We are a start-up that builds compact proton therapy rooms, and our first clinics need a robotic patient positioning couch. It holds a lying patient, brings the tumour to the beam from any side, and corrects the patient's position in all six directions. Staff load the patient at bed height, then leave the room.

The couch stands in a pit 1,200 mm square and 248 mm deep. Eight M24 anchors stand there on an 810 mm circle, 11° to either side of four directions 90° apart. Existing immobilisation devices fit tops 530 mm wide with notches every 140 mm, and accessories clamp to 25 × 10 mm side rails. The room is dry and heated, surfaces are wiped with disinfectant, and stray neutrons reach everything near the patient.

No single brake failure may drop a patient, and staff must be able to lower one without mains power. We expect 20 couches a year. This is a premium product: accuracy and safety come before price, though price still counts.

| Need | Target or limit |
|---|---|
| Payload, centred 700 mm from the top's attachment | 375 kg |
| Patient | 2,230 N, with a static proof load of four times that |
| Couch surface above the room's floor | 800 mm or lower, to 1,650 mm or higher |
| Reach from the pit's centre to the load's centre, at all those heights | at least 2,800 mm |
| Pitch and roll correction at all those heights | ±5° |
| Speed of every axis | at least 5°/s |
| Accuracy under load | ±0.5 mm, ±0.2° |
| Lying surface | at least 1,750 mm long, 1,150 mm of it free of metal |
| Total mass | at most 1,500 kg |
| Supply | 400 V three-phase, motors 10.9 kW in all |

---

### What the couch must hold

The payload weighs 375 × 9.81 = 3,680 N. Centred 700 mm out, it loads the top's attachment with 2,575 N m. The proof load is 4 × 2,230 = 8,920 N, or 6,240 N m there. The surface must travel 850 mm, and the reach must hold over all of it.

### Reaching far without lifting far

| Choice | Alternative | Why it loses |
|---|---|---|
| Elbow lifts the top | Single-stage column in the pit | At 800 mm, 1,048 mm lie between pit floor and surface; an 850 mm stroke leaves 198 mm for overlap, arm, tilt joints and top |
| Two upright axes give the reach | Horizontal shoulder over the pit | 3,680 N × 2.8 m = 10,300 N m before the arm's own weight |
| Reducer in the elbow | Screw jack on the cheek's 186 mm radius | 11,000 / 0.186 = 59 kN |
| Wrist motors in the forearm | A motor behind each wrist reducer | 241 + 104 = 345 mm long; the yaw motor would end 51 mm below the wrist centre, where the pitch drive has to be |
| Iron first link | Aluminium, equally deep | About 2.4 times the sag, by stiffness |

So A1 stands in the pit and A2 1,200 mm from it, both upright and free of gravity torque. The elbow, A3, lies 360 mm beyond A2, and the forearm is 1,200 mm long. Roll, pitch and yaw meet at the wrist, 542 mm below the couch surface.

### Six drives

| Axis | Range | Ratio | Motor gives, N m | Rated / peak, N m | Main bearings |
|---|---|---|---|---|---|
| A1 | ±170° | 795 | 12 × 795 × 0.8 = 7,600 | 3,000 / 4,250 | Crossed-roller ring, 490 × 660 |
| A2 | ±170° | 795 | 7,600 | 3,000 / 4,250 | Crossed-roller ring, 400 × 576 |
| A3 | −13 to 45° | 1,113 | 18 × 1,113 × 0.75 = 15,000 | 11,000 / 12,250 | Reducer and 61840 |
| A4 roll | ±45° | 612 | 8.5 × 612 × 0.78 = 4,050 | 3,600 / 4,000 | Reducer and 61928 |
| A5 pitch | −25 to 55° | 580 | 8.5 × 580 × 0.78 = 3,850 | 3,600 / 4,000 | Reducer and 6015 |
| A6 yaw | ±180° | 580 | 3,850 | 2,800 / 3,200 | Reducer |

Current limits hold the motors to what the reducers bear, and A6 to what its 5 mm keys bear. A5's peak needs a short motor overload.

A1 only starts and stops the load. With the payload 3.46 m out, stopping from 6°/s in half a second takes 375 × 3.46² × 0.105 / 0.5 = 940 N m, and the arm's own inertia adds to it. A3 holds 3,680 × 1.9 = 6,990 N m of payload, which leaves 4,010 N m for the arm's own weight. Pitch and roll each hold up to 2,575 N m of payload with the top level.

### An elbow held on both sides

The forearm's fork straddles the turret. Its left cheek sits on the reducer with 24 M12 screws on a 210 mm circle: 24 × 46 kN × 0.15 × 0.105 m = 17,400 N m by friction. Four 16 mm dowels back them up. The right cheek turns on a bearing of 200 mm bore, so that the motor's tail and brake lever fit inside and can be reached under a round cap.

### A slim wrist

Three motors on one gear case turn three concentric shafts through gears of 18 and 72 teeth. The outer shaft drives the roll reducer, which is hollow to let the others through. The middle one drives pitch through mitre gears. The inner one goes through a mitre pair, three spur gears in the yoke's right arm and a second mitre pair to yaw. The wrist is 356 mm wide over its covers. The price is coupling: rolling or pitching also turns the later shafts, and the controller must correct for it.

### Making twenty a year

Patterns pay for the large hollow shapes, but moulds for small covers do not.

| Pieces | Material | Process |
|---|---|---|
| Base, beam, turret | Ductile iron | Sand cast, milled |
| Hubs, forearm, wrist housing, yoke | Aluminium A356 | Cast, milled |
| Foundation plate; floor ring | S235; S355 | Cut from plate, milled |
| Shafts; stop dogs | 42CrMo4 | Turned and ground; milled |
| Spur gears | 16MnCr5 | Hobbed, hardened, ground |
| Elbow trunnion, wrist spindle, tool flange | 7075-T6 | Turned |
| Collar, sensor flange; gear case, top mount | 6061-T6 | Turned; milled |
| Levelling sleeves | C45 | Turned |
| Link shell, belly pan | ABS | Formed, trimmed |
| Lids, hatch; elbow caps | 5052; DC01 | Laser cut; the turret's lid is also rolled |
| Hood, board box, stop housing | PA12 | Printed |

Castings get draft and 3 mm of stock on machined faces. Their core openings become the service openings. Apart from the two hubs, iron serves up to the elbow, and aluminium beyond it keeps the load on the elbow down. The first link's girder is up to 198 mm deep, with 14 mm flanges, and fills the height under its covers.

Motors, reducers, slewing rings, bearings, mitre gears, force sensor and the carbon top are bought. The motors carry resolvers, which need no electronics inside them.

### Cables that twist

Eight cables rise through both upright axes as one round bundle. It twists over 950 mm at A1 and 1,130 mm at A2, so 170° comes to 179° and 150° a metre. A loop crosses the elbow. A white hose takes power and data for the top round the outside of the wrist.

### Keeping a patient up, and getting one down

A3 to A6 have two spring brakes each, and either is meant to hold. A1 and A2 carry no gravity torque and have one. The cabinet's battery lowers the top when the mains fails. After other faults, each motor can be wound by a 10 mm hexagon in its tail; A3 takes 1,113 / 360 = 3.1 turns a degree.

### Building and servicing

A1's drive is built on the bench and lowered into the base, then the floor ring clamps its bearing. The base is set on the foundation plate and levelled. The beam, A2's drive and the turret follow. Wrist, shafts and gear case join the forearm before it is hung on the elbow. Sensor, mount and top go on next, and most covers last. Lids, the forearm hatch and the magnetic right elbow cap give access to every motor.

### Check against the brief

| Target | Verdict |
|---|---|
| 375 kg payload | To be tested: 6,990 of A3's 11,000 N m, with the arm's weight to add |
| Proof load | Missed on ratings: 8,920 × 1.9 = 16,900 N m at A3, above its 12,250; 6,240 N m at the force sensor, the yaw bearings and the pitch and roll reducers, all rated about 4,000; and at the roll reducer's output screws, which hold 14 × 46 kN × 0.15 × 0.058 m = 5,600 N m by friction and need dowels or a larger circle. Before any proof test or release, each of these units must have a supplier's static limit above its proof moment plus the arm's own weight, or give way to a larger size, with larger parts round it. In the model they still have their present size |
| Surface height | Met: 733 to 1,852 mm |
| Reach | Met: 3,270 mm at the worst height, 1,650 mm |
| ±5° correction | Met: pitch keeps 12° spare at A3's lower end and 10° at its upper, roll has ±45°, or ±10° below 800 mm |
| Speed | Met: 5°/s at A3, 6°/s elsewhere; A3's motor then turns at 5 × 1,113 / 6 = 928 rpm, and its 3 kW at 18 N m mean 1,590 rpm |
| Accuracy | To be tested |
| Lying surface | Met: 1,950 mm, 1,315 mm free of metal |
| Mass | To be weighed: estimated at 1,173 kg |
| Supply | Met: 2 + 2 + 3 + 3 × 1.3 = 10.9 kW |
| Pit and anchors | Met: the plate is 1,007 mm across its corners, and its eight holes lie on 810 mm, 11° to either side of the feet |
| Top width, notches, rails | Met: 530, 140, and 25 × 10 mm |
| Brake failure, lowering without mains | To be tested |
| Electronics under neutrons | To be tested: a board, the force sensor, the inclinometer and a read head sit under the top, the brake board and resolver module in the turret, two more read heads in the forearm and an encoder on each hub |
| Disinfectant | To be tested on the paint, the carbon top, its mount's bare aluminium and the hose |
| Price | Not costed |

These weak spots remain open:

- **Sag:** the first link's girder alone lets the payload sink almost 4 mm at full reach. Accuracy therefore rests on correction from the force sensor and inclinometer, and the sag of all other parts has still to be worked out for it.
- **Roll reducer:** its size must be confirmed with a supplier.
- **A1's cables:** they twist by 179° a metre and are made for 180°, so there is no margin. A twisting test must show that they last, or the bundle needs a longer free run.
- **Floor gap:** A3 ends at −13°, where the yoke passes 51 mm above the floor with the top level. At −15° it would pass at 10 mm, and 5° of roll takes 15 mm. A3 can't end much higher, because 5° of pitch lifts the load's centre by 700 × sin 5° = 61 mm, which the elbow must take back: 733 + 61 = 794 mm, against the 800 mm asked for. While the surface is below 800 mm, the controller holds roll to 10°, which leaves the yoke 24 mm. The first link's belly pan sweeps 30 mm above the floor at every setting, and the heads of its screws 24 mm.
- **Feet:** their protection is missed, since neither of these gaps spares a foot. Before release, the yoke and wrist housing must get a pressure-sensitive edge underneath and round their sides, and the pan one round its side, that stops the whole arm before it crushes a foot. The edges' depth has to be worked out from the arm's run-on: with a stop in half a second, the yoke comes down another 1,200 × 0.087 × 0.5 / 2 = 26 mm, or swings on by 2,729 × 0.105 × 0.5 / 2 = 72 mm when A1 alone turns the stretched arm, 1,529 × 0.105 × 0.5 / 2 = 40 mm more when A2 turns with it, and the pan's far end swings on by 1,503 × 0.105 × 0.5 / 2 = 39 mm. So has the way of their leads, as every place in the cable clamps at A1 and A2 is taken. Under the yoke, 10° of roll leaves 24 mm, too little for an edge that gives more than 26 mm. Below 800 mm, A3 must therefore stop faster: in a quarter of a second, the yoke comes down only 1,200 × 0.087 × 0.25 / 2 = 13 mm. That A3 can do so under load, and that each edge gives further than the arm runs on, is to be tested. The model has no such edges yet.
- **Link shell:** it is one piece and comes off only after the turret.

design.py (build123d, millimetres) builds the pieces and their assembly, and ends with product, the parts list, where each made piece names the folder of its shop programs. Its other words: bodies: what moves as one, the first standing still; joins: how the copies of a body hold; joints: a tree, each at 0 in the pose drawn; couples: gears, screws, belts and cables; cables: drawn only; order: each copy with the way it comes from, and how far; show: about six seconds of the product at work; stands: false if it is held, hung or bolted down; mounted: what a wall, door or bench holds; carries: the load of its use; yearly: how many are made in a year; spec: the ratings, loads, sizes and flows of such a product; drives: what moves each axis; tools: tool points with their payload; tolerances: datums, sizes and fits that matter, by piece. Part 1 of 5:

FILE: design.py
"""Six-axis patient positioner for a proton therapy room. z = 0 is the floor of the pit in which its base stands."""

import math
from functools import cache
from itertools import pairwise
from typing import NamedTuple

from build123d import *


# ---------------------------------------------------------------- axes
DECK = 260  # top of the floor ring; the room's floor lies 12 lower
LINK_LENGTH = 1200  # A1 to A2
TURRET_Z = 524  # the turret's seat
ELBOW_X, ELBOW_Z = 360, 185  # A3 in the turret
FOREARM_LENGTH = 1200  # A3 to the wrist centre
POSE_A2, POSE_A3, POSE_A6 = 131, 7, 35

# ---------------------------------------------------------------- shop standards
DRAFT = 1.3
STOCK = 3  # on machined faces of castings
PLAY, WIDE_PLAY = 0.05, 0.2  # off a pilot's diameter, and off a wide one's
FLOAT = 0.6  # round a flange that finds its own centre before it is screwed tight
PRESS = 0.03  # on a pressed shaft's diameter
WARM_PRESS = 0.09  # off the bore of a large aluminium ring on steel, which still grips at 50 C
SNUG = 0.01  # k5, on a small bearing's seat
GRIP = 0.02  # off a bore that grips a bearing or a shaft
SHIM = 1  # laminated, and peeled to suit at assembly
LEAD = 0.8  # chamfer that leads into a seat
BREAK = 0.5  # chamfer on turned edges, and on cut ones that a hand meets
PITCH = {3: 0.5, 4: 0.7, 5: 0.8, 6: 1, 8: 1.25, 10: 1.5, 12: 1.75, 16: 2, 20: 2.5}
TAP_DRILL = {3: 2.5, 4: 3.3, 5: 4.2, 6: 5, 8: 6.8, 10: 8.5, 12: 10.2, 16: 14, 20: 17.5}
CLEARANCE = {3: 3.4, 4: 4.5, 5: 5.5, 6: 6.6, 8: 9, 10: 11, 12: 13.5, 16: 17.5, 20: 22}
COUNTERBORE = {4: 8, 5: 10, 6: 11, 8: 15, 10: 18, 12: 20, 16: 26}
WASHER = {6: (6.4, 12, 1.6), 10: (10.5, 20, 2), 12: (13, 24, 2.5), 16: (17, 30, 3), 20: (21, 37, 3)}  # ISO 7089: bore, outside, thickness
CLINCH = {4: (5.4, 7.9, 2), 6: (8.7, 11, 4)}  # self-clinching nuts: hole, body, height
CENTRE = [(0, 0)]
UP = (Align.CENTER, Align.CENTER, Align.MIN)
DOWN = (Align.CENTER, Align.CENTER, Align.MAX)


# Faces by their outward normal. An arm's left side is its +y.
def above(z, x=0, y=0):
    return Plane((x, y, z), (1, 0, 0), (0, 0, 1))


def below(z, x=0, y=0):
    return Plane((x, y, z), (1, 0, 0), (0, 0, -1))


def left(y, x=0, z=0):
    return Plane((x, y, z), (-1, 0, 0), (0, 1, 0))


def right(y, x=0, z=0):
    return Plane((x, y, z), (1, 0, 0), (0, -1, 0))


def front(x, y=0, z=0):
    return Plane((x, y, z), (0, 1, 0), (1, 0, 0))


def rear(x, y=0, z=0):
    return Plane((x, y, z), (0, -1, 0), (-1, 0, 0))


def polar(radius, angle):
    return radius * math.cos(math.radians(angle)), radius * math.sin(math.radians(angle))


def ring(pcd, count, start=0):
    return [polar(pcd / 2, start + k * 360 / count) for k in range(count)]


def corners(length, width, x=0):
    return [(x + u * length / 2, v * width / 2) for u in (-1, 1) for v in (-1, 1)]


class Holes(NamedTuple):
    """Holes of one kind in a face."""
    face: Plane
    points: list
    d: float
    depth: float
    thread: float = 0
    thread_depth: float = 0
    pitch: float = 0
    head: float = 0
    head_depth: float = 0
    cone: float = 0
    reamed: bool = False


class Seat(NamedTuple):
    """A round recess in a face, with a lead-in; an island in its middle stays standing."""
    face: Plane
    d: float
    depth: float
    island: float = 0
    lead: float = LEAD


def tapped(face, points, size, depth, through=False, **more):
    return Holes(face, points, TAP_DRILL[size], depth if through else depth + 2 * PITCH[size], size, depth, PITCH[size], **more)


def clear(face, points, size, depth, sunk=0):
    return Holes(face, points, CLEARANCE[size], depth, head=COUNTERBORE[size] if sunk else 0, head_depth=sunk)


def countersunk(face, points, size, depth):
    return Holes(face, points, CLEARANCE[size], depth, cone=round(2.24 * size + 0.2, 1))


def reamed(face, points, d, depth):
    return Holes(face, points, d, depth, reamed=True)


def clinched(face, points, size, sheet):
    """Holes for self-clinching nuts, which stand on the sheet's far side."""
    return Holes(face, points, CLINCH[size][0], sheet)


def pocketed(face, points, d, depth):
    """Holes with a flat floor."""
    return Holes(face, points, 0, depth, head=d, head_depth=depth)


def faced(face, d, island=0):
    """Takes the casting's stock off a face."""
    return Seat(face.offset(2 * STOCK), d, 2 * STOCK, island, 0)


def machine(*cuts):
    """Cuts holes and seats into the part being built."""
    for cut in cuts:
        if isinstance(cut, Seat):
            r, inner, lead = cut.d / 2, cut.island / 2, cut.lead
            mouth = [(r, -lead), (r + lead, 0)] if lead else [(r, 0)]
            with Locations(cut.face):
                add(revolved([(inner, -cut.depth), (r, -cut.depth), *mouth, (inner, 0)]), mode=Mode.SUBTRACT)
            continue
        steps = [(d / 2, depth) for d, depth in ((cut.d, cut.depth), (cut.thread, cut.thread_depth), (cut.head, cut.head_depth)) if d]
        if len(steps) > 1 and steps[0][1] == steps[1][1]:
            del steps[0]
        wall = [(0, -cut.depth), *((r, -z) for k, (r, depth) in enumerate(steps) for z in (depth, steps[k + 1][1] if k + 1 < len(steps) else 0))]
        if cut.cone:
            wall[-1:] = [(steps[-1][0], steps[-1][0] - cut.cone / 2), (cut.cone / 2, 0), (cut.cone / 2, 1)]
        with Locations(cut.face), Locations(*cut.points):
            add(revolved([*wall, (0, wall[-1][1])]), mode=Mode.SUBTRACT)


def face_at(part, plane):
    """The largest flat face of a part that lies in a plane."""
    return part.faces().filter_by(plane).filter_by(lambda face: abs(plane.to_local_coords(face.center()).Z) < 0.01).sort_by(SortBy.AREA)[-1]


def revolved(profile, blend=0):
    """The solid of a half section (radius, z) about z; blend rounds its corners off the axis."""
    with BuildPart() as solid:
        with BuildSketch(Plane.XZ) as section:
            Polygon(*(profile if area(profile) > 0 else profile[::-1]), align=None)
            if blend:
                fillet([v for v in section.vertices() if v.X > 0.01], blend)
        revolve(axis=Axis.Z)
    return solid.part


def area(outline):
    return sum(a[0] * b[1] - a[1] * b[0] for a, b in pairwise([*outline, outline[0]])) / 2


def broken(profile, size=BREAK):
    """A half section, listed anticlockwise, with its outside corners chamfered."""
    out = []
    for a, b, c in zip([profile[-1], *profile], profile, [*profile[1:], profile[0]]):
        into, away = Vector(b) - Vector(a), Vector(c) - Vector(b)
        if b[0] > 0 and into.normalized().cross(away.normalized()).Z > 0.9 and min(into.length, away.length) > 1.9 * size:
            out += [tuple(round(v, 4) for v in Vector(b) + way.normalized() * size)[:2] for way in (-into, away)]
        else:
            out.append(b)
    return out


def tube(bore, outside, start, end):
    return [(bore / 2, start), (outside / 2, start), (outside / 2, end), (bore / 2, end)]


def stepped(*lengths):
    """The outline of a shaft from its lengths, each a diameter, from z and to z."""
    return [(d / 2, z) for d, start, end in lengths for z in (start, end)]


def turned(profile, *cuts):
    with BuildPart() as piece:
        add(revolved(profile))
        machine(*cuts)
    return piece.part


def hull(circles, grow=0):
    """A belt's outline round circles (x, y, radius), listed anticlockwise."""
    touch = []
    for (x0, y0, r0), (x1, y1, r1) in pairwise([*circles, circles[0]]):
        angle = math.degrees(math.atan2(y1 - y0, x1 - x0) - math.acos((r0 - r1) / math.hypot(x1 - x0, y1 - y0)))
        touch.append([Vector(x, y) + Vector(polar(r + grow, angle)) for x, y, r in ((x0, y0, r0), (x1, y1, r1))])
    with BuildSketch() as outline:
        with BuildLine():
            for (a, b), (c, _) in pairwise([*touch, touch[0]]):
                Line(a, b)
                TangentArc(b, c, tangent=b - a)
        make_face()
    return outline.sketch


def threads(*tables):
    """The tapped holes of a bought unit."""
    return [{"male": False, "d": h.thread, "pitch": h.pitch, "from": h.face.from_local_coords((x, y, 0)), "to": h.face.from_local_coords((x, y, -h.thread_depth))} for h in tables for x, y in h.points]


# ---------------------------------------------------------------- standard parts
@cache
def make_cap_screw(size, length):
    """ISO 4762."""
    head = {4: 7, 5: 8.5, 6: 10, 8: 13, 10: 16, 12: 18, 16: 24, 20: 30}[size] / 2
    with BuildPart() as screw:
        add(revolved([(0, -length), (size / 2 - 0.5, -length), (size / 2, 0.5 - length), (size / 2, 0), (head, 0), (head, 0.9 * size), (head - 0.1 * size, size), (0, size)]))
        with BuildSketch(Plane.XY.offset(size)):
            RegularPolygon(0.42 * size, 6, major_radius=False)
        extrude(amount=-0.55 * size, mode=Mode.SUBTRACT)
    return screw.part


@cache
def make_flat_screw(size, length):
    """ISO 10642."""
    with BuildPart() as screw:
        add(revolved([(0, -length), (size / 2 - 0.5, -length), (size / 2, 0.5 - length), (size / 2, -0.62 * size), (1.12 * size, 0), (0, 0)]))
        with BuildSketch():
            RegularPolygon(0.3 * size, 6, major_radius=False)
        extrude(amount=-0.44 * size, mode=Mode.SUBTRACT)
    return screw.part


@cache
def make_dome_screw(size, length, head, high):
    """ISO 7380 and ISO 7045 screws, and pan-head tapping screws."""
    with BuildPart() as screw:
        add(revolved([(0, -length), (size / 2 - 0.4, -length), (size / 2, 0.4 - length), (size / 2, 0), (head / 2, 0), (head / 2, 0.25 * high), (0.4 * head, 0.7 * high), (0.25 * head, high), (0, high)]))
        with BuildSketch(Plane.XY.offset(high)):
            RegularPolygon(0.3 * size, 6, major_radius=False)
        extrude(amount=-0.6 * high, mode=Mode.SUBTRACT)
    return screw.part


@cache
def make_hex_screw(size, length, across, high):
    """ISO 4017."""
    with BuildPart() as screw:
        with BuildSketch():
            RegularPolygon(across / 2, 6, major_radius=False)
        extrude(amount=high)
        add(revolved([(0, -length), (size / 2 - 0.5, -length), (size / 2, 0.5 - length), (size / 2, 0), (0, 0)]))
    return screw.part


@cache
def make_grease_nipple():
    """DIN 71412 A, M8."""
    with BuildPart() as nipple:
        with BuildSketch():
            RegularPolygon(4.5, 6, major_radius=False)
        extrude(amount=3)
        add(revolved([(0, -5.5), (3.5, -5.5), (4, -5), (4, 3), (2.3, 4.5), (2.3, 6), (3.25, 7.5), (2.3, 9.5), (0, 9.5)]))
    return nipple.part


@cache
def make_ring(bore, outside, width):
    """A washer, bush, magnet, seal or bearing ring that stands on z = 0."""
    return turned(broken(tube(bore, outside, 0, width), min(0.3, width / 8, (outside - bore) / 8)))


@cache
def make_clinch_nut(size):
    shank, body, height = CLINCH[size]
    return turned([(size / 2, -0.9), (shank / 2, -0.9), (shank / 2, 0), (body / 2, 0), (body / 2, height), (size / 2, height)])


@cache
def make_set_screw(size, length):
    """ISO 4026."""
    with BuildPart() as screw:
        add(revolved([(0, -length), (size / 2 - 0.6, -length), (size / 2, 0.6 - length), (size / 2, 0), (0, 0)]))
        with BuildSketch():
            RegularPolygon(size / 4, 6, major_radius=False)
        extrude(amount=-0.38 * size, mode=Mode.SUBTRACT)
    return screw.part


@cache
def make_flanged_bush(bore, outside, length, flange, thickness):
    """Its flange stands on z = 0, its shank below."""
    return turned(broken([(bore / 2, -length), (outside / 2, -length), (outside / 2, 0), (flange / 2, 0), (flange / 2, thickness), (bore / 2, thickness)], 0.3))


@cache
def make_dowel(d, length):
    """ISO 2338 and ISO 8734."""
    return turned(broken(tube(0, d, 0, length), d / 10))


def pull_thread(d, length):
    return tapped(above(length), CENTRE, d // 2, d)


@cache
def make_pull_dowel(d, length):
    """ISO 8735: the thread in its top draws it out of a blind hole."""
    return turned(broken(tube(0, d, 0, length), d / 10), pull_thread(d, length))


@cache
def make_thin_nut(size, across, high):
    """ISO 4035."""
    with BuildPart() as nut:
        with BuildSketch():
            RegularPolygon(across / 2, 6, major_radius=False)
            Circle(size / 2, mode=Mode.SUBTRACT)
        extrude(amount=high)
    return nut.part


@cache
def make_o_ring(bore, cord):
    with BuildPart() as seal:
        Torus((bore + cord) / 2, cord / 2)
    return seal.part


@cache
def make_spacer(size, across, length, stud):
    """A hexagon spacer with a stud below z = 0 and a thread in its top."""
    with BuildPart() as spacer:
        with BuildSketch():
            RegularPolygon(across / 2, 6, major_radius=False)
        extrude(amount=length)
        Cylinder(size / 2, stud, align=DOWN)
        with Locations((0, 0, length)):
            Hole(size / 2, 2.5 * size)
    return spacer.part


def spacer_threads(size, length, stud):
    return [{"male": True, "d": size, "pitch": PITCH[size], "from": [0, 0, 0], "to": [0, 0, -stud]}, *threads(tapped(above(length), CENTRE, size, 2.5 * size))]


class Bearing(NamedTuple):
    bore: float
    outside: float
    width: float
    split: float  # outside diameter of the inner ring
    track: float = 0  # depth of the balls' track, where it alone holds the outer ring


def race(radius, z, gap, depth=10):
    return [(radius + gap, z - depth), (radius + gap + depth, z), (radius + gap, z + depth)] if depth else []


def make_inner_ring(bearing):
    section = tube(bearing.bore, bearing.split, 0, bearing.width)
    return turned(broken([*section[:2], *race(bearing.split / 2, bearing.width / 2, 0, bearing.track), *section[2:]], 0.3))


def make_outer_ring(bearing):
    section = tube(bearing.split + 0.1, bearing.outside, 0, bearing.width)
    return turned(broken([*section, *race(bearing.split / 2, bearing.width / 2, 0.05, bearing.track)[::-1]], 0.3))


class Key(NamedTuple):
    """DIN 6885 form A; sunk is the depth of its seat in the shaft, room that of the keyway in the hub."""
    width: float
    height: float
    length: float
    sunk: float
    room: float


SMALL_KEY, MOTOR_KEY, LARGE_KEY = Key(5, 5, 12, 3, 2.3), Key(6, 6, 20, 3.5, 2.8), Key(8, 7, 16, 4, 3.3)


@cache
def make_key(key):
    """Lies along z, on the floor of its seat at x = 0."""
    with BuildPart() as piece:
        with BuildSketch(Plane.YZ):
            SlotOverall(key.length, key.width, rotation=90)
        extrude(amount=key.height)
    return piece.part


def key_place(key, shaft_d, z):
    return Pos(shaft_d / 2 - key.sunk, 0, z)


def cut_keyway(key, bore, start=-200):
    with Locations((0, 0, start)):
        Box(bore / 2 + key.room, key.width + 0.04, 400, align=(Align.MIN, Align.CENTER, Align.MIN), mode=Mode.SUBTRACT)


class Clip(NamedTuple):
    """DIN 471, and its groove."""
    shaft: float
    groove: float
    width: float
    thickness: float
    outside: float


SHAFT_CLIPS = {clip.shaft: clip for clip in (Clip(15, 14.3, 1.1, 1, 18.4), Clip(30, 28.6, 1.6, 1.5, 35.2), Clip(45, 42.5, 1.85, 1.75, 51.4), Clip(140, 136, 4.15, 4, 154.4), Clip(200, 195, 4.15, 4, 217))}
CLIP_LAND = 12  # beyond a large bearing: the groove, and the collar that backs the circlip


@cache
def make_shaft_clip(clip):
    """Sprung into its groove."""
    with BuildPart() as ring:
        with BuildSketch():
            with Locations((-min(0.03 * clip.shaft, 2), 0)):
                Circle(clip.outside / 2)
            Circle(clip.groove / 2 - 0.04, mode=Mode.SUBTRACT)
            Rectangle(clip.outside, 0.1 * clip.shaft, align=(Align.MIN, Align.CENTER), mode=Mode.SUBTRACT)
        extrude(amount=clip.thickness)
    return ring.part


class Shaft(NamedTuple):
    profile: list
    keys: list  # key, diameter, z
    clips: tuple = ()  # clip, z where its groove starts
    holes: tuple = ()


def make_shaft(shaft):
    with BuildPart() as piece:
        add(revolved(shaft.profile))
        for key, d, z in shaft.keys:
            add(key_place(key, d, z) * make_key(key), mode=Mode.SUBTRACT)
        for clip, z in shaft.clips:
            add(revolved(tube(clip.groove, clip.outside, z, z + clip.width)), mode=Mode.SUBTRACT)
        machine(*shaft.holes)
    return piece.part


# ---------------------------------------------------------------- gears, the spur gears all of module 2; a tooth gap lies on +x
MODULE, BACKLASH = 2, 0.12


class Gear(NamedTuple):
    teeth: int
    face: tuple  # from z, to z
    profile: list
    bore: float
    key: Key = None
    holes: tuple = ()


def gear_blank(teeth, face, bore, hub=0, length=0):
    tip = MODULE * (teeth + 2) / 2
    back = [(hub / 2, face), (hub / 2, length), (bore / 2, length)] if hub else [(bore / 2, face)]
    return broken([(bore / 2, 0), (tip, 0), (tip, face), *back])


def gap_angle(module, teeth, radius, backlash):
    """Half the angle of an involute tooth gap at a radius, in degrees."""
    pressure, pitch_r = math.radians(20), module * teeth / 2
    roll = math.acos(min(1, pitch_r * math.cos(pressure) / radius))
    return math.degrees((math.pi * module / 4 + backlash / 2) / pitch_r - math.tan(pressure) + pressure + math.tan(roll) - roll)


@cache
def tooth_gap(teeth):
    root = MODULE * (teeth / 2 - 1.25)
    flank = [polar(r, gap_angle(MODULE, teeth, r, BACKLASH)) for r in (root + MODULE * h for h in (0.5, 1.4, 2.45))]
    foot = [(root, 0.1 * MODULE), (root + 0.12 * MODULE, 0.4 * MODULE), flank[0]]
    with BuildSketch() as gap:
        with BuildLine():
            for side in (1, -1):
                ThreePointArc(*[(x, side * y) for x, y in foot])
                ThreePointArc(*[(x, side * y) for x, y in flank])
            for x, y in (foot[0], flank[-1]):
                Line((x, y), (x, -y))
        make_face()
    return gap.sketch


def make_gear(gear):
    with BuildPart() as piece:
        add(revolved(gear.profile))
        if gear.key:
            cut_keyway(gear.key, gear.bore)
        machine(*gear.holes)
        with BuildSketch(Plane.XY.offset(gear.face[0])):
            with PolarLocations(0, gear.teeth):
                add(tooth_gap(gear.teeth))
        extrude(amount=gear.face[1] - gear.face[0], mode=Mode.SUBTRACT, clean=False)
    return piece.part


class Mitre(NamedTuple):
    """A stock mitre gear with its apex at the origin and its hub toward +z."""
    module: float
    teeth: int
    face: float
    bore: float
    key: Key
    hub: tuple  # of (diameter, to z)


def mitre_toe(gear):
    return round(gear.module * gear.teeth / 2 - gear.face / math.sqrt(2))


@cache
def make_mitre_gear(gear):
    m, pitch_r = gear.module, gear.module * gear.teeth / 2
    shrink, virtual = 1 - gear.face / (pitch_r * math.sqrt(2)), gear.teeth * math.sqrt(2)
    on_cone = lambda rise, scale=1: ((pitch_r + rise / math.sqrt(2)) * scale, (pitch_r - rise / math.sqrt(2)) * scale)
    flank = [(rise, (m * virtual / 2 + rise) * math.radians(180 / virtual - gap_angle(m, virtual, m * virtual / 2 + rise, 3 * BACKLASH))) for rise in (-1.6 * m, -0.5 * m, 0, 0.5 * m, m)]
    heel = [Vector(on_cone(rise)[0], side * half, on_cone(rise)[1]) for side in (1, -1) for rise, half in flank[::side]]
    back = on_cone(-2.4 * m)
    steps = [(d / 2, z) for (d, end), start in zip(gear.hub, [back[1], *(z for _, z in gear.hub)]) for z in (start, end)]
    with BuildPart() as piece:
        add(revolved([(gear.bore / 2, mitre_toe(gear)), (on_cone(-1.3 * m, shrink)[0] - 2, mitre_toe(gear)), on_cone(-1.3 * m, shrink), on_cone(-1.3 * m), back, *steps, (gear.bore / 2, gear.hub[-1][1])]))
        with PolarLocations(0, gear.teeth, 180 / gear.teeth):
            add(Solid.make_loft([Wire.make_polygon([p * scale for p in heel]) for scale in (shrink + 0.004, 0.996)], ruled=True))
        cut_keyway(gear.key, gear.bore)
    return piece.part


def meshed(driver, teeth, place, its_teeth):
    """Turns a gear about its own axis until its teeth stand in the driver's gaps."""
    sight = lambda a, b: math.degrees(math.atan2(*reversed(tuple((a.inverse() * b * Pos(0, 0, 50)).position)[:2])))
    return place * Rot(0, 0, sight(place, driver) + 180 / its_teeth + sight(driver, place) * teeth / its_teeth)


# ---------------------------------------------------------------- servo motors: flange on z = 0, shaft toward -z
class Motor(NamedTuple):
    frame: float
    body: float
    brake: float
    brakes: int
    pilot: float
    pcd: float
    screw: int
    shaft: float
    shoulder: float
    reach: float
    key: Key
    angled: bool = False  # its sockets face its rear end


MAIN_MOTOR = Motor(130, 145, 40, 1, 110, 145, 8, 19, 23, 48, MOTOR_KEY)
ELBOW_MOTOR = Motor(180, 120, 29, 2, 114.3, 200, 12, 35, 4, 50, Key(10, 8, 36, 5, 3.3))
WRIST_MOTOR = Motor(108, 125, 39, 2, 95, 115, 8, 19, 4, 40, MOTOR_KEY, True)
MOTOR_FLANGE, MOTOR_PILOT, PLUG_LENGTH = 14, 3, 20
RESOLVER_D, RESOLVER_LENGTH = 76, 38
CRANK_SOCKET = (10, 14)  # across flats, depth: a hexagon in each rotor's tail, by which it is wound by hand
RELEASE_GAP, RELEASE_T, RELEASE_WIDTH, RELEASE_ROD = 1, 4, 14, 8
PINION_BORE = MAIN_MOTOR.shaft + 0.02  # F7: it slides on, so that no press force goes through the motor's bearings
END_WASHER = (6.4, 24, 3)  # draws a pinion against its shaft's shoulder


def motor_holes(motor):
    return clear(above(MOTOR_FLANGE), ring(motor.pcd, 4, 45), motor.screw, MOTOR_FLANGE)


def rotor_tap(motor):
    """DIN 332 D."""
    return tapped(below(-motor.reach), CENTRE, 6, 16)


def motor_plugs(motor):
    """The mouths of the power socket and of the brake and resolver socket."""
    if motor.angled:
        return [above(motor.body, motor.frame / 2 + 14, y) for y in (14, -14)]
    return [front(motor.frame / 2 + PLUG_LENGTH, y, motor.body - 22) for y in (14, -14)]


@cache
def make_stator(motor):
    notch = motor.frame - motor.pcd / math.sqrt(2) + 1.5 * motor.screw + 5
    with BuildPart() as stator:
        with BuildSketch():
            Rectangle(motor.frame, motor.frame)
            Circle(motor.pcd / 2 + motor.screw, mode=Mode.INTERSECT)
        extrude(amount=motor.body)
        with Locations((0, 0, MOTOR_FLANGE)), GridLocations(motor.frame, motor.frame, 2, 2):
            Box(notch, notch, motor.body, align=UP, mode=Mode.SUBTRACT)
        Cylinder((motor.pilot - PLAY) / 2, MOTOR_PILOT, align=DOWN)
        with Locations(*motor_plugs(motor)):
            Cylinder(11, PLUG_LENGTH, align=DOWN)
            if motor.angled:
                with Locations((-2, 0, -PLUG_LENGTH)):
                    Box(28, 24, 24, align=DOWN)
        Cylinder(motor.shaft / 2 + 3.05, 3 * motor.body, mode=Mode.SUBTRACT)
        with Locations((0, 0, 20)):
            Cylinder(0.27 * motor.frame + 0.5, motor.body - 34, align=UP, mode=Mode.SUBTRACT)
        machine(motor_holes(motor))
    return stator.part


@cache
def make_rotor(motor):
    end, journal, tail = motor.shaft / 2, motor.shaft / 2 + 3, motor_end(motor) - 1
    with BuildPart() as rotor:
        add(revolved(broken([(0, -motor.reach), (end, -motor.reach), (end, -motor.shoulder), (journal, -motor.shoulder), (journal, 20.5), (0.27 * motor.frame, 20.5),
                             (0.27 * motor.frame, motor.body - 14.5), (journal, motor.body - 14.5), (journal, tail), (0, tail)])))
        add(key_place(motor.key, motor.shaft, 2 + motor.key.length / 2 - motor.reach) * make_key(motor.key))
        with BuildSketch(above(tail)):
            RegularPolygon(CRANK_SOCKET[0] / 2, 6, major_radius=False)
        extrude(amount=-CRANK_SOCKET[1], mode=Mode.SUBTRACT)
        if motor is not ELBOW_MOTOR:
            machine(rotor_tap(motor))
    return rotor.part


def brake_d(motor):
    return min(motor.frame - 20, 150)


def motor_end(motor):
    return resolver_place(motor).position.Z + RESOLVER_LENGTH


def make_brake(motor):
    return make_ring(motor.shaft + 6.1, brake_d(motor), motor.brake)


@cache
def make_release(motor):
    """The hand lever that lifts all of a motor's brakes while it is held over, and springs back."""
    rim, middle = brake_d(motor) / 2, motor.body + motor.brakes * motor.brake / 2
    with BuildPart() as lever:
        with BuildSketch(above(middle)):
            Circle(rim + RELEASE_GAP + RELEASE_T)
            Circle(rim + RELEASE_GAP, mode=Mode.SUBTRACT)
            split(bisect_by=Plane.YZ.offset(-RELEASE_WIDTH / 2))
        extrude(amount=RELEASE_WIDTH / 2, both=True)
        with Locations(left(rim, 0, middle), right(-rim, 0, middle)):
            Cylinder(RELEASE_ROD / 2, RELEASE_T, align=UP)
        with Locations((rim + 2 * RELEASE_GAP + RELEASE_ROD / 2, 0, middle)):
            Cylinder(RELEASE_ROD / 2, motor_end(motor) - middle, align=UP)
    return lever.part


@cache
def make_resolver(motor):
    return turned(broken(tube(motor.shaft + 6.1, RESOLVER_D, 0, RESOLVER_LENGTH), 2))


def brake_places(motor):
    return [Pos(0, 0, motor.body + k * motor.brake) for k in range(motor.brakes)]


def resolver_place(motor):
    return Pos(0, 0, motor.body + motor.brakes * motor.brake)


def motor_seat(face, motor, hole, wall):
    return [Seat(face, motor.pilot, MOTOR_PILOT + 1), Seat(face, hole, wall, lead=0), tapped(face, ring(motor.pcd, 4, 45), motor.screw, 20)]


# ---------------------------------------------------------------- cycloidal reducers: output face on z = 0, input toward +z
class Reducer(NamedTuple):
    ratio: int
    output_d: float
    spigot: float
    flange_d: float
    flange: tuple  # from z, to z
    length: float
    flange_pcd: float
    flange_screw: int
    output_pcd: float
    output_screw: int
    hollow: float
    input_d: float
    input_bore: float
    input_end: float
    flange_screws: int = 12
    output_screws: int = 12
    pins: tuple = ()  # dowels in the output: diameter, length, depth in the output, circle, count
    solid: bool = False


MAIN = Reducer(159, 250, 284, 325, (40, 70), 110, 304, 12, 210, 12, 90, 120, 88, 125)
# No cable goes through A3, so it takes the stronger build without a hollow. Its output screws hold 17000 N m by friction, and its dowels as much again.
ELBOW_REDUCER = MAIN._replace(flange_screws=24, output_screws=24, pins=(16, 40, 18, 160, 4), solid=True)
# A5 and A6: three cranks round a slim pinion, whose tail is a keyed socket. The output screws hold 5600 N m by friction, and the dowels 4500.
WRIST = Reducer(145, 156, 180, 210, (41, 61), 88, 195, 8, 130, 10, 54, 38, 25, 104, 16, 18, (12, 26, 14, 88, 4))
WRIST_TAIL, WRIST_PINION, WRIST_SOCKET = 120, (24, 32), (49, 81)  # the housing of the input's bearing; the pinion's diameter and end; the socket, from z and to z
WRIST_CUP = (46, 56, WRIST_SOCKET[1] - 4)  # that bearing's journal, hollow for a gear's hub: bore, outside, from z
# A4 turns round the shafts of A5 and A6, so it has a single stage: 154 ring pins, and a hollow eccentric shaft that ends in a keyed socket.
# Its case stands still. Its output screws go right through it, and hold 5600 N m by friction.
ROLL = Reducer(153, 188, 220, 252, (11, 25), 110, 236, 8, 116, 12, 34, 60, 45, 150, 16, 14)
ROLL_BODY, ROLL_PILOT, ROLL_MOUTH, ROLL_BACK = 216, 8, 176, 96  # the case's diameter, its pilots' length and its rear opening; the output's rear face
ROLL_SCALE_RING = (144, 164, 8)
ROLL_BOSS = ROLL_BACK + ROLL_SCALE_RING[2]
BRACKET_TAP_POINTS = [polar((ROLL_BODY + ROLL_MOUTH) / 4, angle) for angle in (168, 192)]
ROLL_TAPS = tapped(above(ROLL.length), BRACKET_TAP_POINTS, 6, 12)
O_RING_CORD, O_RING_GROOVE = 3, 2.45
CASE_START = 5  # from the output face
INPUT_POINTS = ring(104, 6)
INPUT_TAPS = tapped(above(MAIN.input_end), INPUT_POINTS, 6, 14)
ADAPTER_POINTS = ring(267, 8, 22.5)
CASE_TAPS = tapped(above(MAIN.length), ADAPTER_POINTS, 8, 18)


def flange_points(reducer):
    return ring(reducer.flange_pcd, reducer.flange_screws, 180 / reducer.flange_screws)


def output_points(reducer):
    return ring(reducer.output_pcd, reducer.output_screws, 180 / reducer.output_screws)


def pin_points(reducer):
    return ring(*reducer.pins[3:], 45)


def output_pins(reducer):
    return [reamed(below(0), pin_points(reducer), reducer.pins[0], reducer.pins[2])] if reducer.pins else []


def flange_holes(reducer):
    return clear(below(reducer.flange[0]), flange_points(reducer), reducer.flange_screw, reducer.flange[1] - reducer.flange[0])


def output_taps(reducer):
    return tapped(below(0), output_points(reducer), reducer.output_screw, 2.2 * reducer.output_screw + 2)


def o_ring_place(reducer):
    return Pos(0, 0, reducer.flange[1] + 10)


def make_reducer_seal(reducer):
    return make_o_ring(reducer.spigot - 2 * O_RING_GROOVE, O_RING_CORD)


@cache
def make_reducer_case(reducer):
    bore, body, flange, (near, far) = reducer.output_d / 2 + 0.05, (reducer.spigot - PLAY) / 2, reducer.flange_d / 2, reducer.flange
    groove, floor = o_ring_place(reducer).position.Z, reducer.spigot / 2 - O_RING_GROOVE
    throat = WRIST_CUP[1] / 2 + 0.05
    end = [(bore, reducer.length)] if reducer is not WRIST else [(WRIST_TAIL / 2, reducer.length), (WRIST_TAIL / 2, reducer.input_end), (throat, reducer.input_end), (throat, reducer.length - 4), (bore, reducer.length - 4)]
    return turned(broken([(bore, CASE_START), (body, CASE_START), (body, near), (flange, near), (flange, far), (body, far), (body, groove - 2), (floor, groove - 2), (floor, groove + 2), (body, groove + 2), (body, reducer.length),
                          *end, (bore, 48), (bore + 6, 42), (bore, 36)]), flange_holes(reducer), *([CASE_TAPS] if reducer.solid else []))


@cache
def make_reducer_output(reducer):
    rim, inner, end = (reducer.output_d - PLAY) / 2, reducer.input_d / 2 + 0.05, reducer.length - 5
    cup, floor = WRIST_CUP[1] / 2 + 0.5, WRIST_CUP[2] - 0.5
    tail = [(cup, end), (cup, floor), (inner, floor)] if reducer is WRIST else [(inner, end)]
    return turned(broken([(reducer.hollow / 2, 0), (rim, 0), (rim, 36), (rim + 6, 42), (rim, 48), (rim, end), *tail, (inner, 48), (inner + 4, 44), (inner, 40), (inner, 6), (reducer.hollow / 2, 6)]),
                  output_taps(reducer), *output_pins(reducer))


@cache
def make_reducer_input(reducer):
    rim, bore = (reducer.input_d - PLAY) / 2, reducer.input_bore / 2
    with BuildPart() as piece:
        add(revolved(broken([(bore, 6.5), (rim, 6.5), (rim, 40), (rim + 4, 44), (rim, 48), (rim, reducer.input_end), (bore, reducer.input_end)])))
        if reducer.solid:
            add(revolved(tube(0, reducer.input_bore + 4, 6.5, reducer.input_end - 20)))
        machine(INPUT_TAPS)
    return piece.part


def make_wrist_input():
    rim, (pinion, neck), (floor, shoulder), (bore, journal, start) = (WRIST.input_d - PLAY) / 2, WRIST_PINION, WRIST_SOCKET, WRIST_CUP
    with BuildPart() as piece:
        add(revolved(broken([(0, 6.5), (pinion / 2, 6.5), (pinion / 2, neck), (rim, neck), (rim, 40), (rim + 4, 44), (rim, 48), (rim, start), *stepped((journal - PLAY, start, WRIST.input_end)),
                             *stepped((bore, WRIST.input_end, shoulder), (WRIST.input_bore, shoulder, floor)), (0, floor)])))
        cut_keyway(LARGE_KEY, WRIST.input_bore, floor)
    return piece.part


ROLL_SCREWS = clear(above(ROLL_BOSS), output_points(ROLL), ROLL.output_screw, ROLL_BOSS, 18)
ROLL_DOWEL = reamed(below(ROLL.flange[0]), [(-ROLL.flange_pcd / 2, 0)], 8, ROLL.flange[1] - ROLL.flange[0])


def make_a4_case():
    bore, (near, far), pilot = ROLL.output_d / 2 + 0.05, ROLL.flange, ROLL.spigot - PLAY
    return turned(broken([(bore, near - ROLL_PILOT), *stepped((pilot, near - ROLL_PILOT, near), (ROLL.flange_d, near, far), (pilot, far, far + ROLL_PILOT), (ROLL_BODY, far + ROLL_PILOT, ROLL.length)),
                          *stepped((ROLL_MOUTH, ROLL.length, ROLL_BACK + 1)), (bore, ROLL_BACK + 1), *race(ROLL.output_d / 2, 50, 0.05, 6)[::-1]]), flange_holes(ROLL), ROLL_DOWEL, ROLL_TAPS)


def make_a4_output():
    rim, bore = (ROLL.output_d - PLAY) / 2, ROLL.input_d / 2 + 0.05
    return turned(broken([(bore, 0), (rim, 0), *race(rim, 50, 0, 6), (rim, ROLL_BACK), *stepped((ROLL_SCALE_RING[0] + PRESS, ROLL_BACK, ROLL_BOSS)), (bore, ROLL_BOSS), *race(bore, 50, 0, 4)[::-1]]), ROLL_SCREWS)


def make_a4_input():
    rim = (ROLL.input_d - PLAY) / 2
    with BuildPart() as piece:
        add(revolved(broken([(ROLL.hollow / 2, 2), (rim, 2), *race(rim, 50, 0, 4), (rim, ROLL.input_end), *stepped((ROLL.input_bore, ROLL.input_end, ROLL.length)), (ROLL.hollow / 2, ROLL.length)])))
        cut_keyway(LARGE_KEY, ROLL.input_bore, ROLL.length)
    return piece.part


def make_reducer_shim():
    """Under the output of A1 and of A2, so that the slewing ring and the reducer seat together."""
    return turned(tube(MAIN.hollow, MAIN.output_d - 1, -SHIM, 0), clear(above(0), output_points(MAIN), MAIN.output_screw, SHIM))


# ---------------------------------------------------------------- drive unit of A1 and A2: z = 0 on the slewing ring
HUB_D, HUB_TOP, HUB_ROOF, HUB_PILOT, HUB_PCD = 580, 28, 8, 490, 535
REDUCER_Z = -143  # the reducer's output face
HUB_BOSS = REDUCER_Z + MAIN.flange[1]
WHEEL_TEETH, PINION_TEETH = 105, 21
MOTOR_X = MODULE * (WHEEL_TEETH + PINION_TEETH) / 2
TUBE_D, TUBE_BORE, TUBE_LENGTH = 76, 66, 232
TUBE_SEAL = (TUBE_D, 95, 10)
# The end stop: a steel dog under the hub meets a like one on the link below, through a buffer, 0.5 degrees past the range.
# The loaded arm at full reach and speed (38 J), with the drive still pushing, strikes with 58 kN at most. The dogs are sized for 65 kN, which is 12000 N m:
# 350 MPa in tooth and foot, 38 kN on a screw, and 130 MPa on the dowels' holes. The buffer is renewed after such a blow.
STOP_R, DOG_Z, DOG_WIDTH, DOG_FOOT, DOG_HEIGHT = 185, -54, 26, 20, 40
DOG_ARC, TOOTH_ARC, DOG_PIN, BUFFER = 27, 3.4, (16, 32), (24, 8, 18)  # the arcs are half angles about -y
DOG_SCREWS = clear(above(DOG_FOOT), [polar(STOP_R, 270 + angle) for angle in (-23, -9, 9, 23)], 10, DOG_FOOT, 12)
DOG_PINS = reamed(above(DOG_FOOT), [polar(STOP_R, 270 + angle) for angle in (-16, 16)], DOG_PIN[0], DOG_FOOT)
DOG_SEAT = (2 * STOP_R + DOG_WIDTH + 14, 2 * STOP_R - DOG_WIDTH - 2)  # what is faced for it: outside, island
BOLT_ANGLES = range(0, 360, 15)
NOSE_ANGLES = [a for a in BOLT_ANGLES if not 75 <= a <= 285]
ENCODER_D, ENCODER_HEIGHT, ENCODER_POINTS = 116, 20, [(0, 68), (0, -68)]
CARRIER_POINTS, CARRIER_POSTS, EARTH_POINT = [(-170, 45), (-170, -45)], [(40, 56), (40, -56)], (-104, -86)
HUB_DOWEL = [polar(HUB_PCD / 2, 187.5)]  # clocks the beam and the turret
HUB_PIN = reamed(above(HUB_TOP), HUB_DOWEL, 8, 15)
HUB_PORTS = tapped(above(HUB_TOP), [(30, -92), (30, 92)], 8, HUB_TOP - HUB_ROOF, True)  # the spur gears' grease goes in at a nipple, and out at a plug
BOSS_GAP, BOSS_D = 2, 300  # a machined face lies under the turning case


def bolt_points(angles):
    return [polar(HUB_PCD / 2, a) for a in angles]


def dog_holes(face):
    return [tapped(face, DOG_SCREWS.points, 10, 20), reamed(face, DOG_PINS.points, DOG_PIN[0], DOG_PIN[1] / 2 + 1)]


def sector(radius, width, half):
    """A length of a ring, half degrees to either side of -y."""
    with BuildSketch() as outline:
        Circle(radius + width / 2)
        Circle(radius - width / 2, mode=Mode.SUBTRACT)
        Polygon((0, 0), polar(2 * radius, 270 - half), polar(2 * radius, 270 + half), align=None, mode=Mode.INTERSECT)
    return outline.sketch


def make_stop_dog():
    with BuildPart() as dog:
        extrude(sector(STOP_R, DOG_WIDTH, DOG_ARC), DOG_FOOT)
        extrude(sector(STOP_R, DOG_WIDTH, TOOTH_ARC), DOG_HEIGHT)
        machine(DOG_SCREWS, DOG_PINS)
    return dog.part


HUB_DOG_HOLES = [tapped(above(HUB_TOP), [(x, -y) for x, y in DOG_SCREWS.points], 10, HUB_TOP - HUB_ROOF, True), reamed(above(HUB_TOP), [(x, -y) for x, y in DOG_PINS.points], DOG_PIN[0], HUB_TOP - HUB_ROOF)]
HUB_SUNK = clear(above(HUB_TOP), bolt_points(NOSE_ANGLES), 16, HUB_TOP, 19.5)._replace(head=32)
HUB_UNDER = [faced(below(HUB_BOSS), 350, 264), Seat(below(HUB_BOSS), MAIN.spigot, 43), faced(below(-5), 520, 452), Seat(below(-5), 600, 5, HUB_PILOT - PLAY, 0), tapped(below(HUB_BOSS), flange_points(MAIN), 12, 26),
             faced(below(HUB_ROOF), DOG_SEAT[0] + 14, DOG_SEAT[1])]
HUB_OVER = [faced(above(HUB_TOP), 600), Seat(above(HUB_TOP), 600, HUB_TOP, HUB_D - WIDE_PLAY, 0), Seat(above(HUB_TOP), TUBE_SEAL[1], TUBE_SEAL[2]), Seat(above(HUB_TOP), TUBE_D + 6, HUB_TOP - HUB_ROOF, lead=0),
            *motor_seat(above(HUB_TOP, MOTOR_X), MAIN_MOTOR, 52, 58), HUB_SUNK,
            clear(above(HUB_TOP), bolt_points(a for a in BOLT_ANGLES if a not in NOSE_ANGLES), 16, HUB_TOP), tapped(above(HUB_TOP), [EARTH_POINT], 6, 13),
            tapped(above(HUB_TOP), ENCODER_POINTS, 5, 12), tapped(above(HUB_TOP), CARRIER_POINTS + CARRIER_POSTS, 6, 14), HUB_PIN, HUB_PORTS, *HUB_DOG_HOLES]


@cache
def hub_casting():
    top, boss, pad = HUB_TOP + STOCK, HUB_BOSS - STOCK, HUB_ROOF - STOCK
    return revolved([(0, HUB_ROOF), (134, HUB_ROOF), (138, boss), (167, boss), (168.5, pad), (200, pad), (206, HUB_ROOF), (226, HUB_ROOF), (233, -8), (248, -8), (254, -STOCK), (292, -STOCK), (293, top), (0, top)], 2.5)


def make_hub():
    with BuildPart() as hub:
        add(hub_casting())
        machine(*HUB_UNDER, *HUB_OVER)
    return hub.part


WHEEL_HOLES = clear(above(16), INPUT_POINTS, 6, 13)
MAIN_WHEEL = Gear(WHEEL_TEETH, (0, 23), broken([(MAIN.input_bore / 2, 3), (MAIN.input_d / 2, 3), (MAIN.input_d / 2, 0), (WHEEL_TEETH + 2, 0), (WHEEL_TEETH + 2, 23), (62, 23), (62, 16),
                                               (MAIN.input_bore / 2, 16)]), MAIN.input_d, holes=(WHEEL_HOLES,))
MAIN_PINION = Gear(PINION_TEETH, (0, 26), gear_blank(PINION_TEETH, 26, PINION_BORE), PINION_BORE, MOTOR_KEY)
WHEEL_Z = REDUCER_Z + MAIN.input_end - 3
CABLE_TUBE = broken([(TUBE_BORE / 2, 0), ((TUBE_D + 2 * PRESS) / 2, 0), ((TUBE_D + 2 * PRESS) / 2, 36), (TUBE_D / 2, 37), (TUBE_D / 2, TUBE_LENGTH), (TUBE_BORE / 2, TUBE_LENGTH)], 1)
TUBE_GROMMET = (62, TUBE_BORE + 0.2, 10, 72, 2)
ENCODER_HOLES = clear(above(4), ENCODER_POINTS, 5, 4)


def make_main_wheel():
    return make_gear(MAIN_WHEEL)


def make_main_pinion():
    return make_gear(MAIN_PINION)


def make_cable_tube():
    return turned(CABLE_TUBE)


def make_encoder_case():
    with BuildPart() as case:
        Cylinder(ENCODER_D / 2, ENCODER_HEIGHT, align=UP)
        with BuildSketch():
            SlotCenterToCenter(2 * ENCODER_POINTS[0][1], 16, rotation=90)
        extrude(amount=4)
        Cylinder(44.05, 2 * ENCODER_HEIGHT, mode=Mode.SUBTRACT)
        machine(ENCODER_HOLES)
    return case.part


def make_encoder_ring():
    return make_ring(TUBE_D + 0.04, 88, ENCODER_HEIGHT - 2)


def make_buffer():
    with BuildPart() as buffer:
        Box(*BUFFER, align=UP)
    return buffer.part


EARTH_REACH, EARTH_HEIGHT = 22, 22


def make_earth_lug():
    with BuildPart() as lug:
        with BuildSketch():
            SlotCenterPoint((0, EARTH_REACH / 2), (0, 0), 14)
            Circle(CLEARANCE[6] / 2, mode=Mode.SUBTRACT)
        extrude(amount=2)
        with Locations((0, EARTH_REACH)):
            Cylinder(6.5, EARTH_HEIGHT, align=UP)
    return lug.part


# ---------------------------------------------------------------- base
PLATE_T, PLATE_SIDE, PLATE_HOLE = 20, 800, 440
FOOT_POINTS = ring(860, 4)
ANCHOR_POINTS = [*ring(810, 4, 11), *ring(810, 4, -11)]  # M24 anchors of the building, two by each foot, which lifts with up to 25 kN
SOCKET_ANGLE, SOCKET_R = 135, 392
BRACKET_POINTS = [(-78, 25), (78, 25)]
SOCKET_PLACE = Rot(0, 0, SOCKET_ANGLE + 90) * Pos(0, -SOCKET_R, PLATE_T)
PLATE_TAPS = [tapped(above(PLATE_T), FOOT_POINTS, 20, PLATE_T, True), tapped(above(PLATE_T), [tuple((SOCKET_PLACE * Pos(*p)).position)[:2] for p in BRACKET_POINTS], 6, 14)]


def plate_outline():
    with BuildSketch() as outline:
        RectangleRounded(PLATE_SIDE, PLATE_SIDE, 150, rotation=45)
        Circle(PLATE_HOLE / 2, mode=Mode.SUBTRACT)
        with Locations(*ANCHOR_POINTS):
            Circle(13, mode=Mode.SUBTRACT)
    return outline.sketch


def make_foundation_plate():
    """Lies on the pit's floor"""
    with BuildPart() as plate:
        extrude(plate_outline(), PLATE_T)
        chamfer(face_at(plate, above(PLATE_T)).edges(), BREAK)
        machine(*PLATE_TAPS)
    return plate.part


JACK_LENGTH, JACK_THREAD, JACK_PITCH, JACK_HEAD, JACK_START = 178, 36, 2, 150, 60
LOCK_NUT = (55, 18)  # ISO 8675: across flats, height
JACK = broken([(11, 0), (16.5, 0), (16.5, JACK_START), (18, JACK_START + 1.5), (18, 145), (16.5, 145), (16.5, JACK_HEAD), (36, JACK_HEAD), (36, JACK_LENGTH), (11, JACK_LENGTH)], 1)
JACK_HOLES = [Holes(Plane((*polar(36, a), 164), z_dir=polar(1, a)), CENTRE, 8, 12) for a in range(0, 360, 90)]


def make_levelling_sleeve():
    return turned(JACK, *JACK_HOLES)


def make_lock_nut():
    """Takes the play out of a sleeve's thread, whose load turns round as the arm swings"""
    with BuildPart() as nut:
        with BuildSketch():
            RegularPolygon(LOCK_NUT[0] / 2, 6, major_radius=False)
            Circle(JACK_THREAD / 2, mode=Mode.SUBTRACT)
        extrude(amount=-LOCK_NUT[1])
    return nut.part


RING_D, RING_BORE, RING_PLATE, RING_PCD, RING_SCREWS, RING_START = 752, 604, 30, 700, 32, 5.25
RING_T, RIM_Z = RING_PLATE - 0.5, DECK - RING_PLATE
A1_Z = RIM_Z + 10  # top of the A1 slewing ring
A1_BEARING_D, A1_RACE, A1_SEAT_Z = 660, 600, 180
BASE_BOTTOM, BASE_PARTING, LUG_TOP, LUG_BOTTOM = 60, 163, 168, 110
LUG_WEB = 15  # a web spreads each foot into the rim
STRAP_TAPS = tapped(above(LUG_TOP), [(-398, -57), (-378, -88)], 10, LUG_WEB, True)  # two screws in one web take the building's earth straps
RING_POINTS = ring(RING_PCD, RING_SCREWS, RING_START)
RING_DOWELS = ring(RING_PCD, 4, RING_START + 4.5 * 360 / RING_SCREWS)
RING_HOLES = clear(above(RING_T), RING_POINTS, 12, RING_T, 16)
RING_SECTION = [(RING_BORE / 2, 0), (RING_D / 2 - BREAK, 0), (RING_D / 2, BREAK), (RING_D / 2, RING_T - BREAK), (RING_D / 2 - BREAK, RING_T), (RING_BORE / 2, RING_T)]
RING_CUTS = [Seat(above(RING_T), 648, 1.5, lead=BREAK), RING_HOLES._replace(cone=RING_HOLES.head + 2 * BREAK), reamed(above(RING_T), RING_DOWELS, 8, RING_T)]
BASE_DRAINS = Holes(above(84), ring(450, 8, 22.5), 9, 24)
BASE_SCREWS = clear(below(BASE_BOTTOM), output_points(MAIN), 12, A1_Z + REDUCER_Z - BASE_BOTTOM, 14)
RACE_SHIM = (612, A1_BEARING_D - 1, SHIM)  # lets the outer race stand 0.05 proud, so that the floor ring clamps it
PEDESTAL_R, PEDESTAL_WIDTH, PEDESTAL_ARC = STOP_R + 2, 38, DOG_ARC + 2
BASE_BOSS = A1_Z + REDUCER_Z + CASE_START - BOSS_GAP
# The slewing ring floats in its seat until the reducer has centred it; only then does the floor ring clamp it.
BASE_SEATS = [faced(above(RIM_Z), 760, 640), Seat(above(RIM_Z), A1_BEARING_D + 0.5, RIM_Z - A1_SEAT_Z + SHIM, 590), faced(above(BASE_BOSS), BOSS_D), Seat(above(BASE_BOSS), MAIN.output_d, CASE_START - BOSS_GAP + SHIM),
              Seat(above(A1_Z + REDUCER_Z - SHIM), TUBE_D, A1_Z + REDUCER_Z - SHIM - BASE_BOTTOM), faced(above(A1_Z + DOG_Z), DOG_SEAT[0], DOG_SEAT[1] - 4)]
BASE_HOLES = [tapped(above(RIM_Z), RING_POINTS, 12, 25), reamed(above(RIM_Z), RING_DOWELS, 8, 14), *dog_holes(above(A1_Z + DOG_Z)), STRAP_TAPS,
              Holes(above(LUG_TOP), FOOT_POINTS, JACK_THREAD - JACK_PITCH, LUG_TOP - LUG_BOTTOM, JACK_THREAD, LUG_TOP - LUG_BOTTOM, JACK_PITCH)]

@cache
def base_casting():
    boss, top, seat = BASE_BOSS + STOCK, RIM_Z + STOCK, A1_SEAT_Z + STOCK
    with BuildPart() as base:
        add(revolved([(0, BASE_BOTTOM), (296, BASE_BOTTOM), (324, 144), (374, 156), (374.2, BASE_PARTING), (372.4, top), (327, top), (325.5, seat), (305, seat), (304, 140), (284, 78), (152, 78), (140, boss), (0, boss)], 3))
        with BuildSketch(Plane.XY.offset(BASE_PARTING)) as lugs:
            with PolarLocations(0, len(FOOT_POINTS)):
                add(hull([(FOOT_POINTS[0][0], 0, 48), (312, 52, 8), (312, -52, 8)]))
        with BuildSketch(Plane.XY.offset(BASE_PARTING)) as webs:
            with PolarLocations(0, len(FOOT_POINTS)):
                add(hull([(FOOT_POINTS[0][0], 0, 48), (322, 150, 8), (322, -150, 8)]))
            Circle(340, mode=Mode.SUBTRACT)
        extrude(lugs.sketch, LUG_BOTTOM - BASE_PARTING, taper=2)
        for z in (LUG_TOP, LUG_TOP - LUG_WEB):
            extrude(webs.sketch, z - BASE_PARTING, taper=2)
        with BuildSketch(above(70)) as pedestal:
            add(sector(PEDESTAL_R, PEDESTAL_WIDTH, PEDESTAL_ARC))
            fillet(pedestal.vertices(), 10)
        extrude(pedestal.sketch, A1_Z + DOG_Z + STOCK - 70, taper=1.5)
    return base.part


def make_base():
    """A bowl on four levelling feet."""
    with BuildPart() as base:
        add(base_casting())
        machine(BASE_DRAINS, *BASE_SEATS, BASE_SCREWS, *BASE_HOLES)
        chamfer(face_at(base, above(RIM_Z)).outer_wire().edges(), BREAK)
    return base.part


def make_floor_ring():
    """Its underside is ground flat, since it clamps the slewing ring. Its dowel holes are reamed through it and the base together, and the two stay a pair."""
    return turned(RING_SECTION, *RING_CUTS)


# Crossed-roller slewing rings, with z = 0 on the face that carries the hub
SLEW_TAPS = tapped(above(0), bolt_points(BOLT_ANGLES), 16, 36)
A2_BEARING_D, A2_BORE, A2_SEAT = 576, 400, -58
A2_POINTS = ring(440, 24, 7.5)
A2_RING_HOLES = clear(above(-8), A2_POINTS, 12, -8 - A2_SEAT, 13)


def make_a1_inner_race():
    return turned(broken([(HUB_PILOT / 2, -55), (A1_RACE / 2, -55), *race(A1_RACE / 2, -35, 0), (A1_RACE / 2, 0), (HUB_PILOT / 2, 0)], 1), SLEW_TAPS)


def make_a1_outer_race():
    rim, bore, low, high = (A1_BEARING_D - PLAY) / 2, A1_RACE / 2 + 0.05, A1_SEAT_Z - A1_Z, RIM_Z - A1_Z
    return turned(broken([(bore, low), (rim, low), (rim, high), (bore, high), *race(A1_RACE / 2, -35, 0.05)[::-1]], 1.5))


def make_a2_inner_race():
    return turned(broken([(A2_BORE / 2, A2_SEAT), (HUB_PILOT / 2 - 0.05, A2_SEAT), *race(HUB_PILOT / 2, -33, -0.05), (HUB_PILOT / 2 - 0.05, -8), (A2_BORE / 2, -8)], 1), A2_RING_HOLES)


def make_a2_outer_race():
    return turned(broken([(HUB_PILOT / 2, -53), (A2_BEARING_D / 2, -53), (A2_BEARING_D / 2, 0), (HUB_PILOT / 2, 0), *race(HUB_PILOT / 2, -33, 0)[::-1]], 1), SLEW_TAPS)


def folded(line, thickness, width, radius):
    """Sheet bent along a line in y and z, which is its middle; width runs along x."""
    with BuildPart() as sheet:
        with BuildSketch(Plane.YZ):
            with BuildLine() as section:
                FilletPolyline(*line, radius=radius + thickness / 2)
            add(Face(section.wire().offset_2d(thickness / 2, kind=Kind.INTERSECTION, side=Side.LEFT, closed=True)))
            add(Face(section.wire().offset_2d(thickness / 2, kind=Kind.INTERSECTION, side=Side.RIGHT, closed=True)))
        extrude(amount=width / 2, both=True)
    return sheet.part


# The socket has the flange of a size 24B heavy-duty connector
BRACKET_T, BRACKET_WIDTH, BRACKET_HEIGHT, BRACKET_FOOT = 3, 180, 62, 40
SOCKET_Z, SOCKET_WINDOW, SOCKET_POINTS = 32, (112, 35), corners(130, 32)
BRACKET_HOLES = clear(above(BRACKET_T), BRACKET_POINTS, 6, BRACKET_T)
SOCKET_BOX = (140, 43, 45)
CABLE_PITCH, POWER_D, SIGNAL_D, LEAD_D = 11.5, 10, 6, 4
TRUNK = [(column, row) for column in range(-2, 2) for row in (-1, 1)]  # the places of the eight cables that pass both A1 and A2
BRACKET_SCREWS, SOCKET_BOX_TAPS = clear(right(0, 0, SOCKET_Z), SOCKET_POINTS, 4, BRACKET_T), tapped(right(BRACKET_T, 0, SOCKET_Z), SOCKET_POINTS, 4, 11)
SOCKET_HOLES = clear(right(-5, 0, SOCKET_Z), SOCKET_POINTS, 4, 5)


def make_socket_bracket():
    with BuildPart() as bracket:
        add(folded([(BRACKET_FOOT, BRACKET_T / 2), (BRACKET_T / 2, BRACKET_T / 2), (BRACKET_T / 2, BRACKET_HEIGHT)], BRACKET_T, BRACKET_WIDTH, BRACKET_T))
        with BuildSketch(right(0, 0, SOCKET_Z)):
            RectangleRounded(*SOCKET_WINDOW, 2)
        extrude(amount=-BRACKET_T, mode=Mode.SUBTRACT)
        machine(BRACKET_HOLES, BRACKET_SCREWS)
    return bracket.part


def make_socket():
    with BuildPart() as socket:
        with Locations(right(0, 0, SOCKET_Z)):
            Box(140, 43, 5, align=UP)
            Box(118, 43, 29, align=UP)
            Box(SOCKET_WINDOW[0] - 5, SOCKET_WINDOW[1] - 1, 12, align=DOWN)
        with Locations(right(-29, 0, SOCKET_Z)):
            Box(110, 35, 14, align=DOWN, mode=Mode.SUBTRACT)
        machine(SOCKET_HOLES)
    return socket.part


def make_socket_box():
    """Seals the socket's terminals, and grips each cable that goes up through A1."""
    width, height, depth = SOCKET_BOX
    with BuildPart() as box:
        with BuildSketch(left(BRACKET_T, 0, SOCKET_Z)):
            RectangleRounded(width, height, 2)
        extrude(amount=depth)
        with BuildSketch(left(BRACKET_T, 0, SOCKET_Z)):
            RectangleRounded(*SOCKET_WINDOW, 2)
        extrude(amount=depth - 12, mode=Mode.SUBTRACT)
        with BuildSketch(left(BRACKET_T, 0, SOCKET_Z)):
            with Locations(*[(column * CABLE_PITCH, row * CABLE_PITCH / 2) for column, row in (*TRUNK, (2, 1))]):
                Circle(POWER_D / 2)
        extrude(amount=depth, mode=Mode.SUBTRACT)
        machine(SOCKET_BOX_TAPS)
    return box.part


# ---------------------------------------------------------------- first link: a cast beam under formed covers
A2_Z = TURRET_Z - HUB_TOP  # top of the A2 slewing ring
BEAM_PARTING, BEAM_WALL, BEAM_SIDE, BEAM_SEAT = 325, 14, 11, A1_Z + HUB_TOP
BEAM_RIM, BEAM_DECK, POT_R, POT_WALL = 305, 329, 262, 18
POT_TOP, POT_FLOOR = A2_Z + A2_SEAT, A2_Z + REDUCER_Z
POT_BOSS = POT_FLOOR + CASE_START - BOSS_GAP
# The girder fills the covers' height. It lets the tool point sink 1 mm for each 100 kg at full reach, which the controller takes out by the force sensor and the inclinometer.
GIRDER_START, GIRDER_HALF, GIRDER_BOTTOM, GIRDER_TOP, GIRDER_LEAN = 45, 185, 290, 488, 17
GIRDER_FLOOR, GIRDER_NECK = GIRDER_BOTTOM + BEAM_WALL, POT_TOP - 4
# Its side view, outside and inside, as x and z
GIRDER_SIDE = [(-200, BEAM_PARTING), (240, BEAM_PARTING), (260, GIRDER_BOTTOM - 1), (960, GIRDER_BOTTOM - 1), (1085, BEAM_PARTING + 1), (1000, GIRDER_NECK), (905, GIRDER_NECK), (762, GIRDER_TOP + 1), (74, GIRDER_TOP + 1), (-200, 420)]
GIRDER_ROOM = [(-200, BEAM_PARTING + BEAM_WALL), (305, BEAM_PARTING + BEAM_WALL), (346, GIRDER_FLOOR - 1), (930, GIRDER_FLOOR - 1), (930, GIRDER_NECK - 20), (895, GIRDER_NECK - 20), (757, GIRDER_TOP - BEAM_WALL + 1),
               (76, GIRDER_TOP - BEAM_WALL + 1), (-200, 406)]
BEAM_WINDOW, BEAM_HATCH = (-60, 215, 200), (790, 1150, 104)  # from x, to x, width
COVER_T, SHELL_T = 4, 3.7  # as drawn out of 4.5 and 5 mm sheet
PAN_BOTTOM = 278
PAN_POINTS = [(x, side * y) for x, y in ((440, 110), (850, 125), (1300, 150)) for side in (1, -1)]
BUSH_ANGLE, BUSH_Z, BUSH_D = 96, 416, 44
BOLT_SEAT = 300
BUNDLE_Z = GIRDER_FLOOR + 36
RELIEF_X, RELIEF_SIZE, RELIEF_POINTS = 470, (20, 92, 66), [(0, 37), (0, -37)]
RELIEF_TAPS = tapped(below(0), RELIEF_POINTS, 6, 14)

# The link's lid lies in a plane that rises toward A2.
LID_Z, LID_SLOPE, LID_X = 526, 15.5, -42
LID_SIZE, LID_POINTS = (400, 270, 130), corners(320, 156)
LID_PLACE = Pos(LID_X, 0, LID_Z + LID_X * math.tan(math.radians(LID_SLOPE))) * Rot(0, -LID_SLOPE, 0)
FRAME_T, FRAME_TOP = 3, -COVER_T
FRAME_OUTSIDE, FRAME_SHIFT, FRAME_WINDOW = (400, 290, 140), -10, (320, 200, 95)
TAB_ROOT, TAB_WIDTH, TAB_LENGTH, TAB_POINTS = -158, 84, 40, [(24, 26), (24, -26)]
TAB_PLACE = Pos(TAB_ROOT, 0, FRAME_TOP - 2 * FRAME_T) * Rot(0, LID_SLOPE, 0) * Pos(0, 0, FRAME_T)  # underside of the frame's level tab
POST_LENGTH = 120
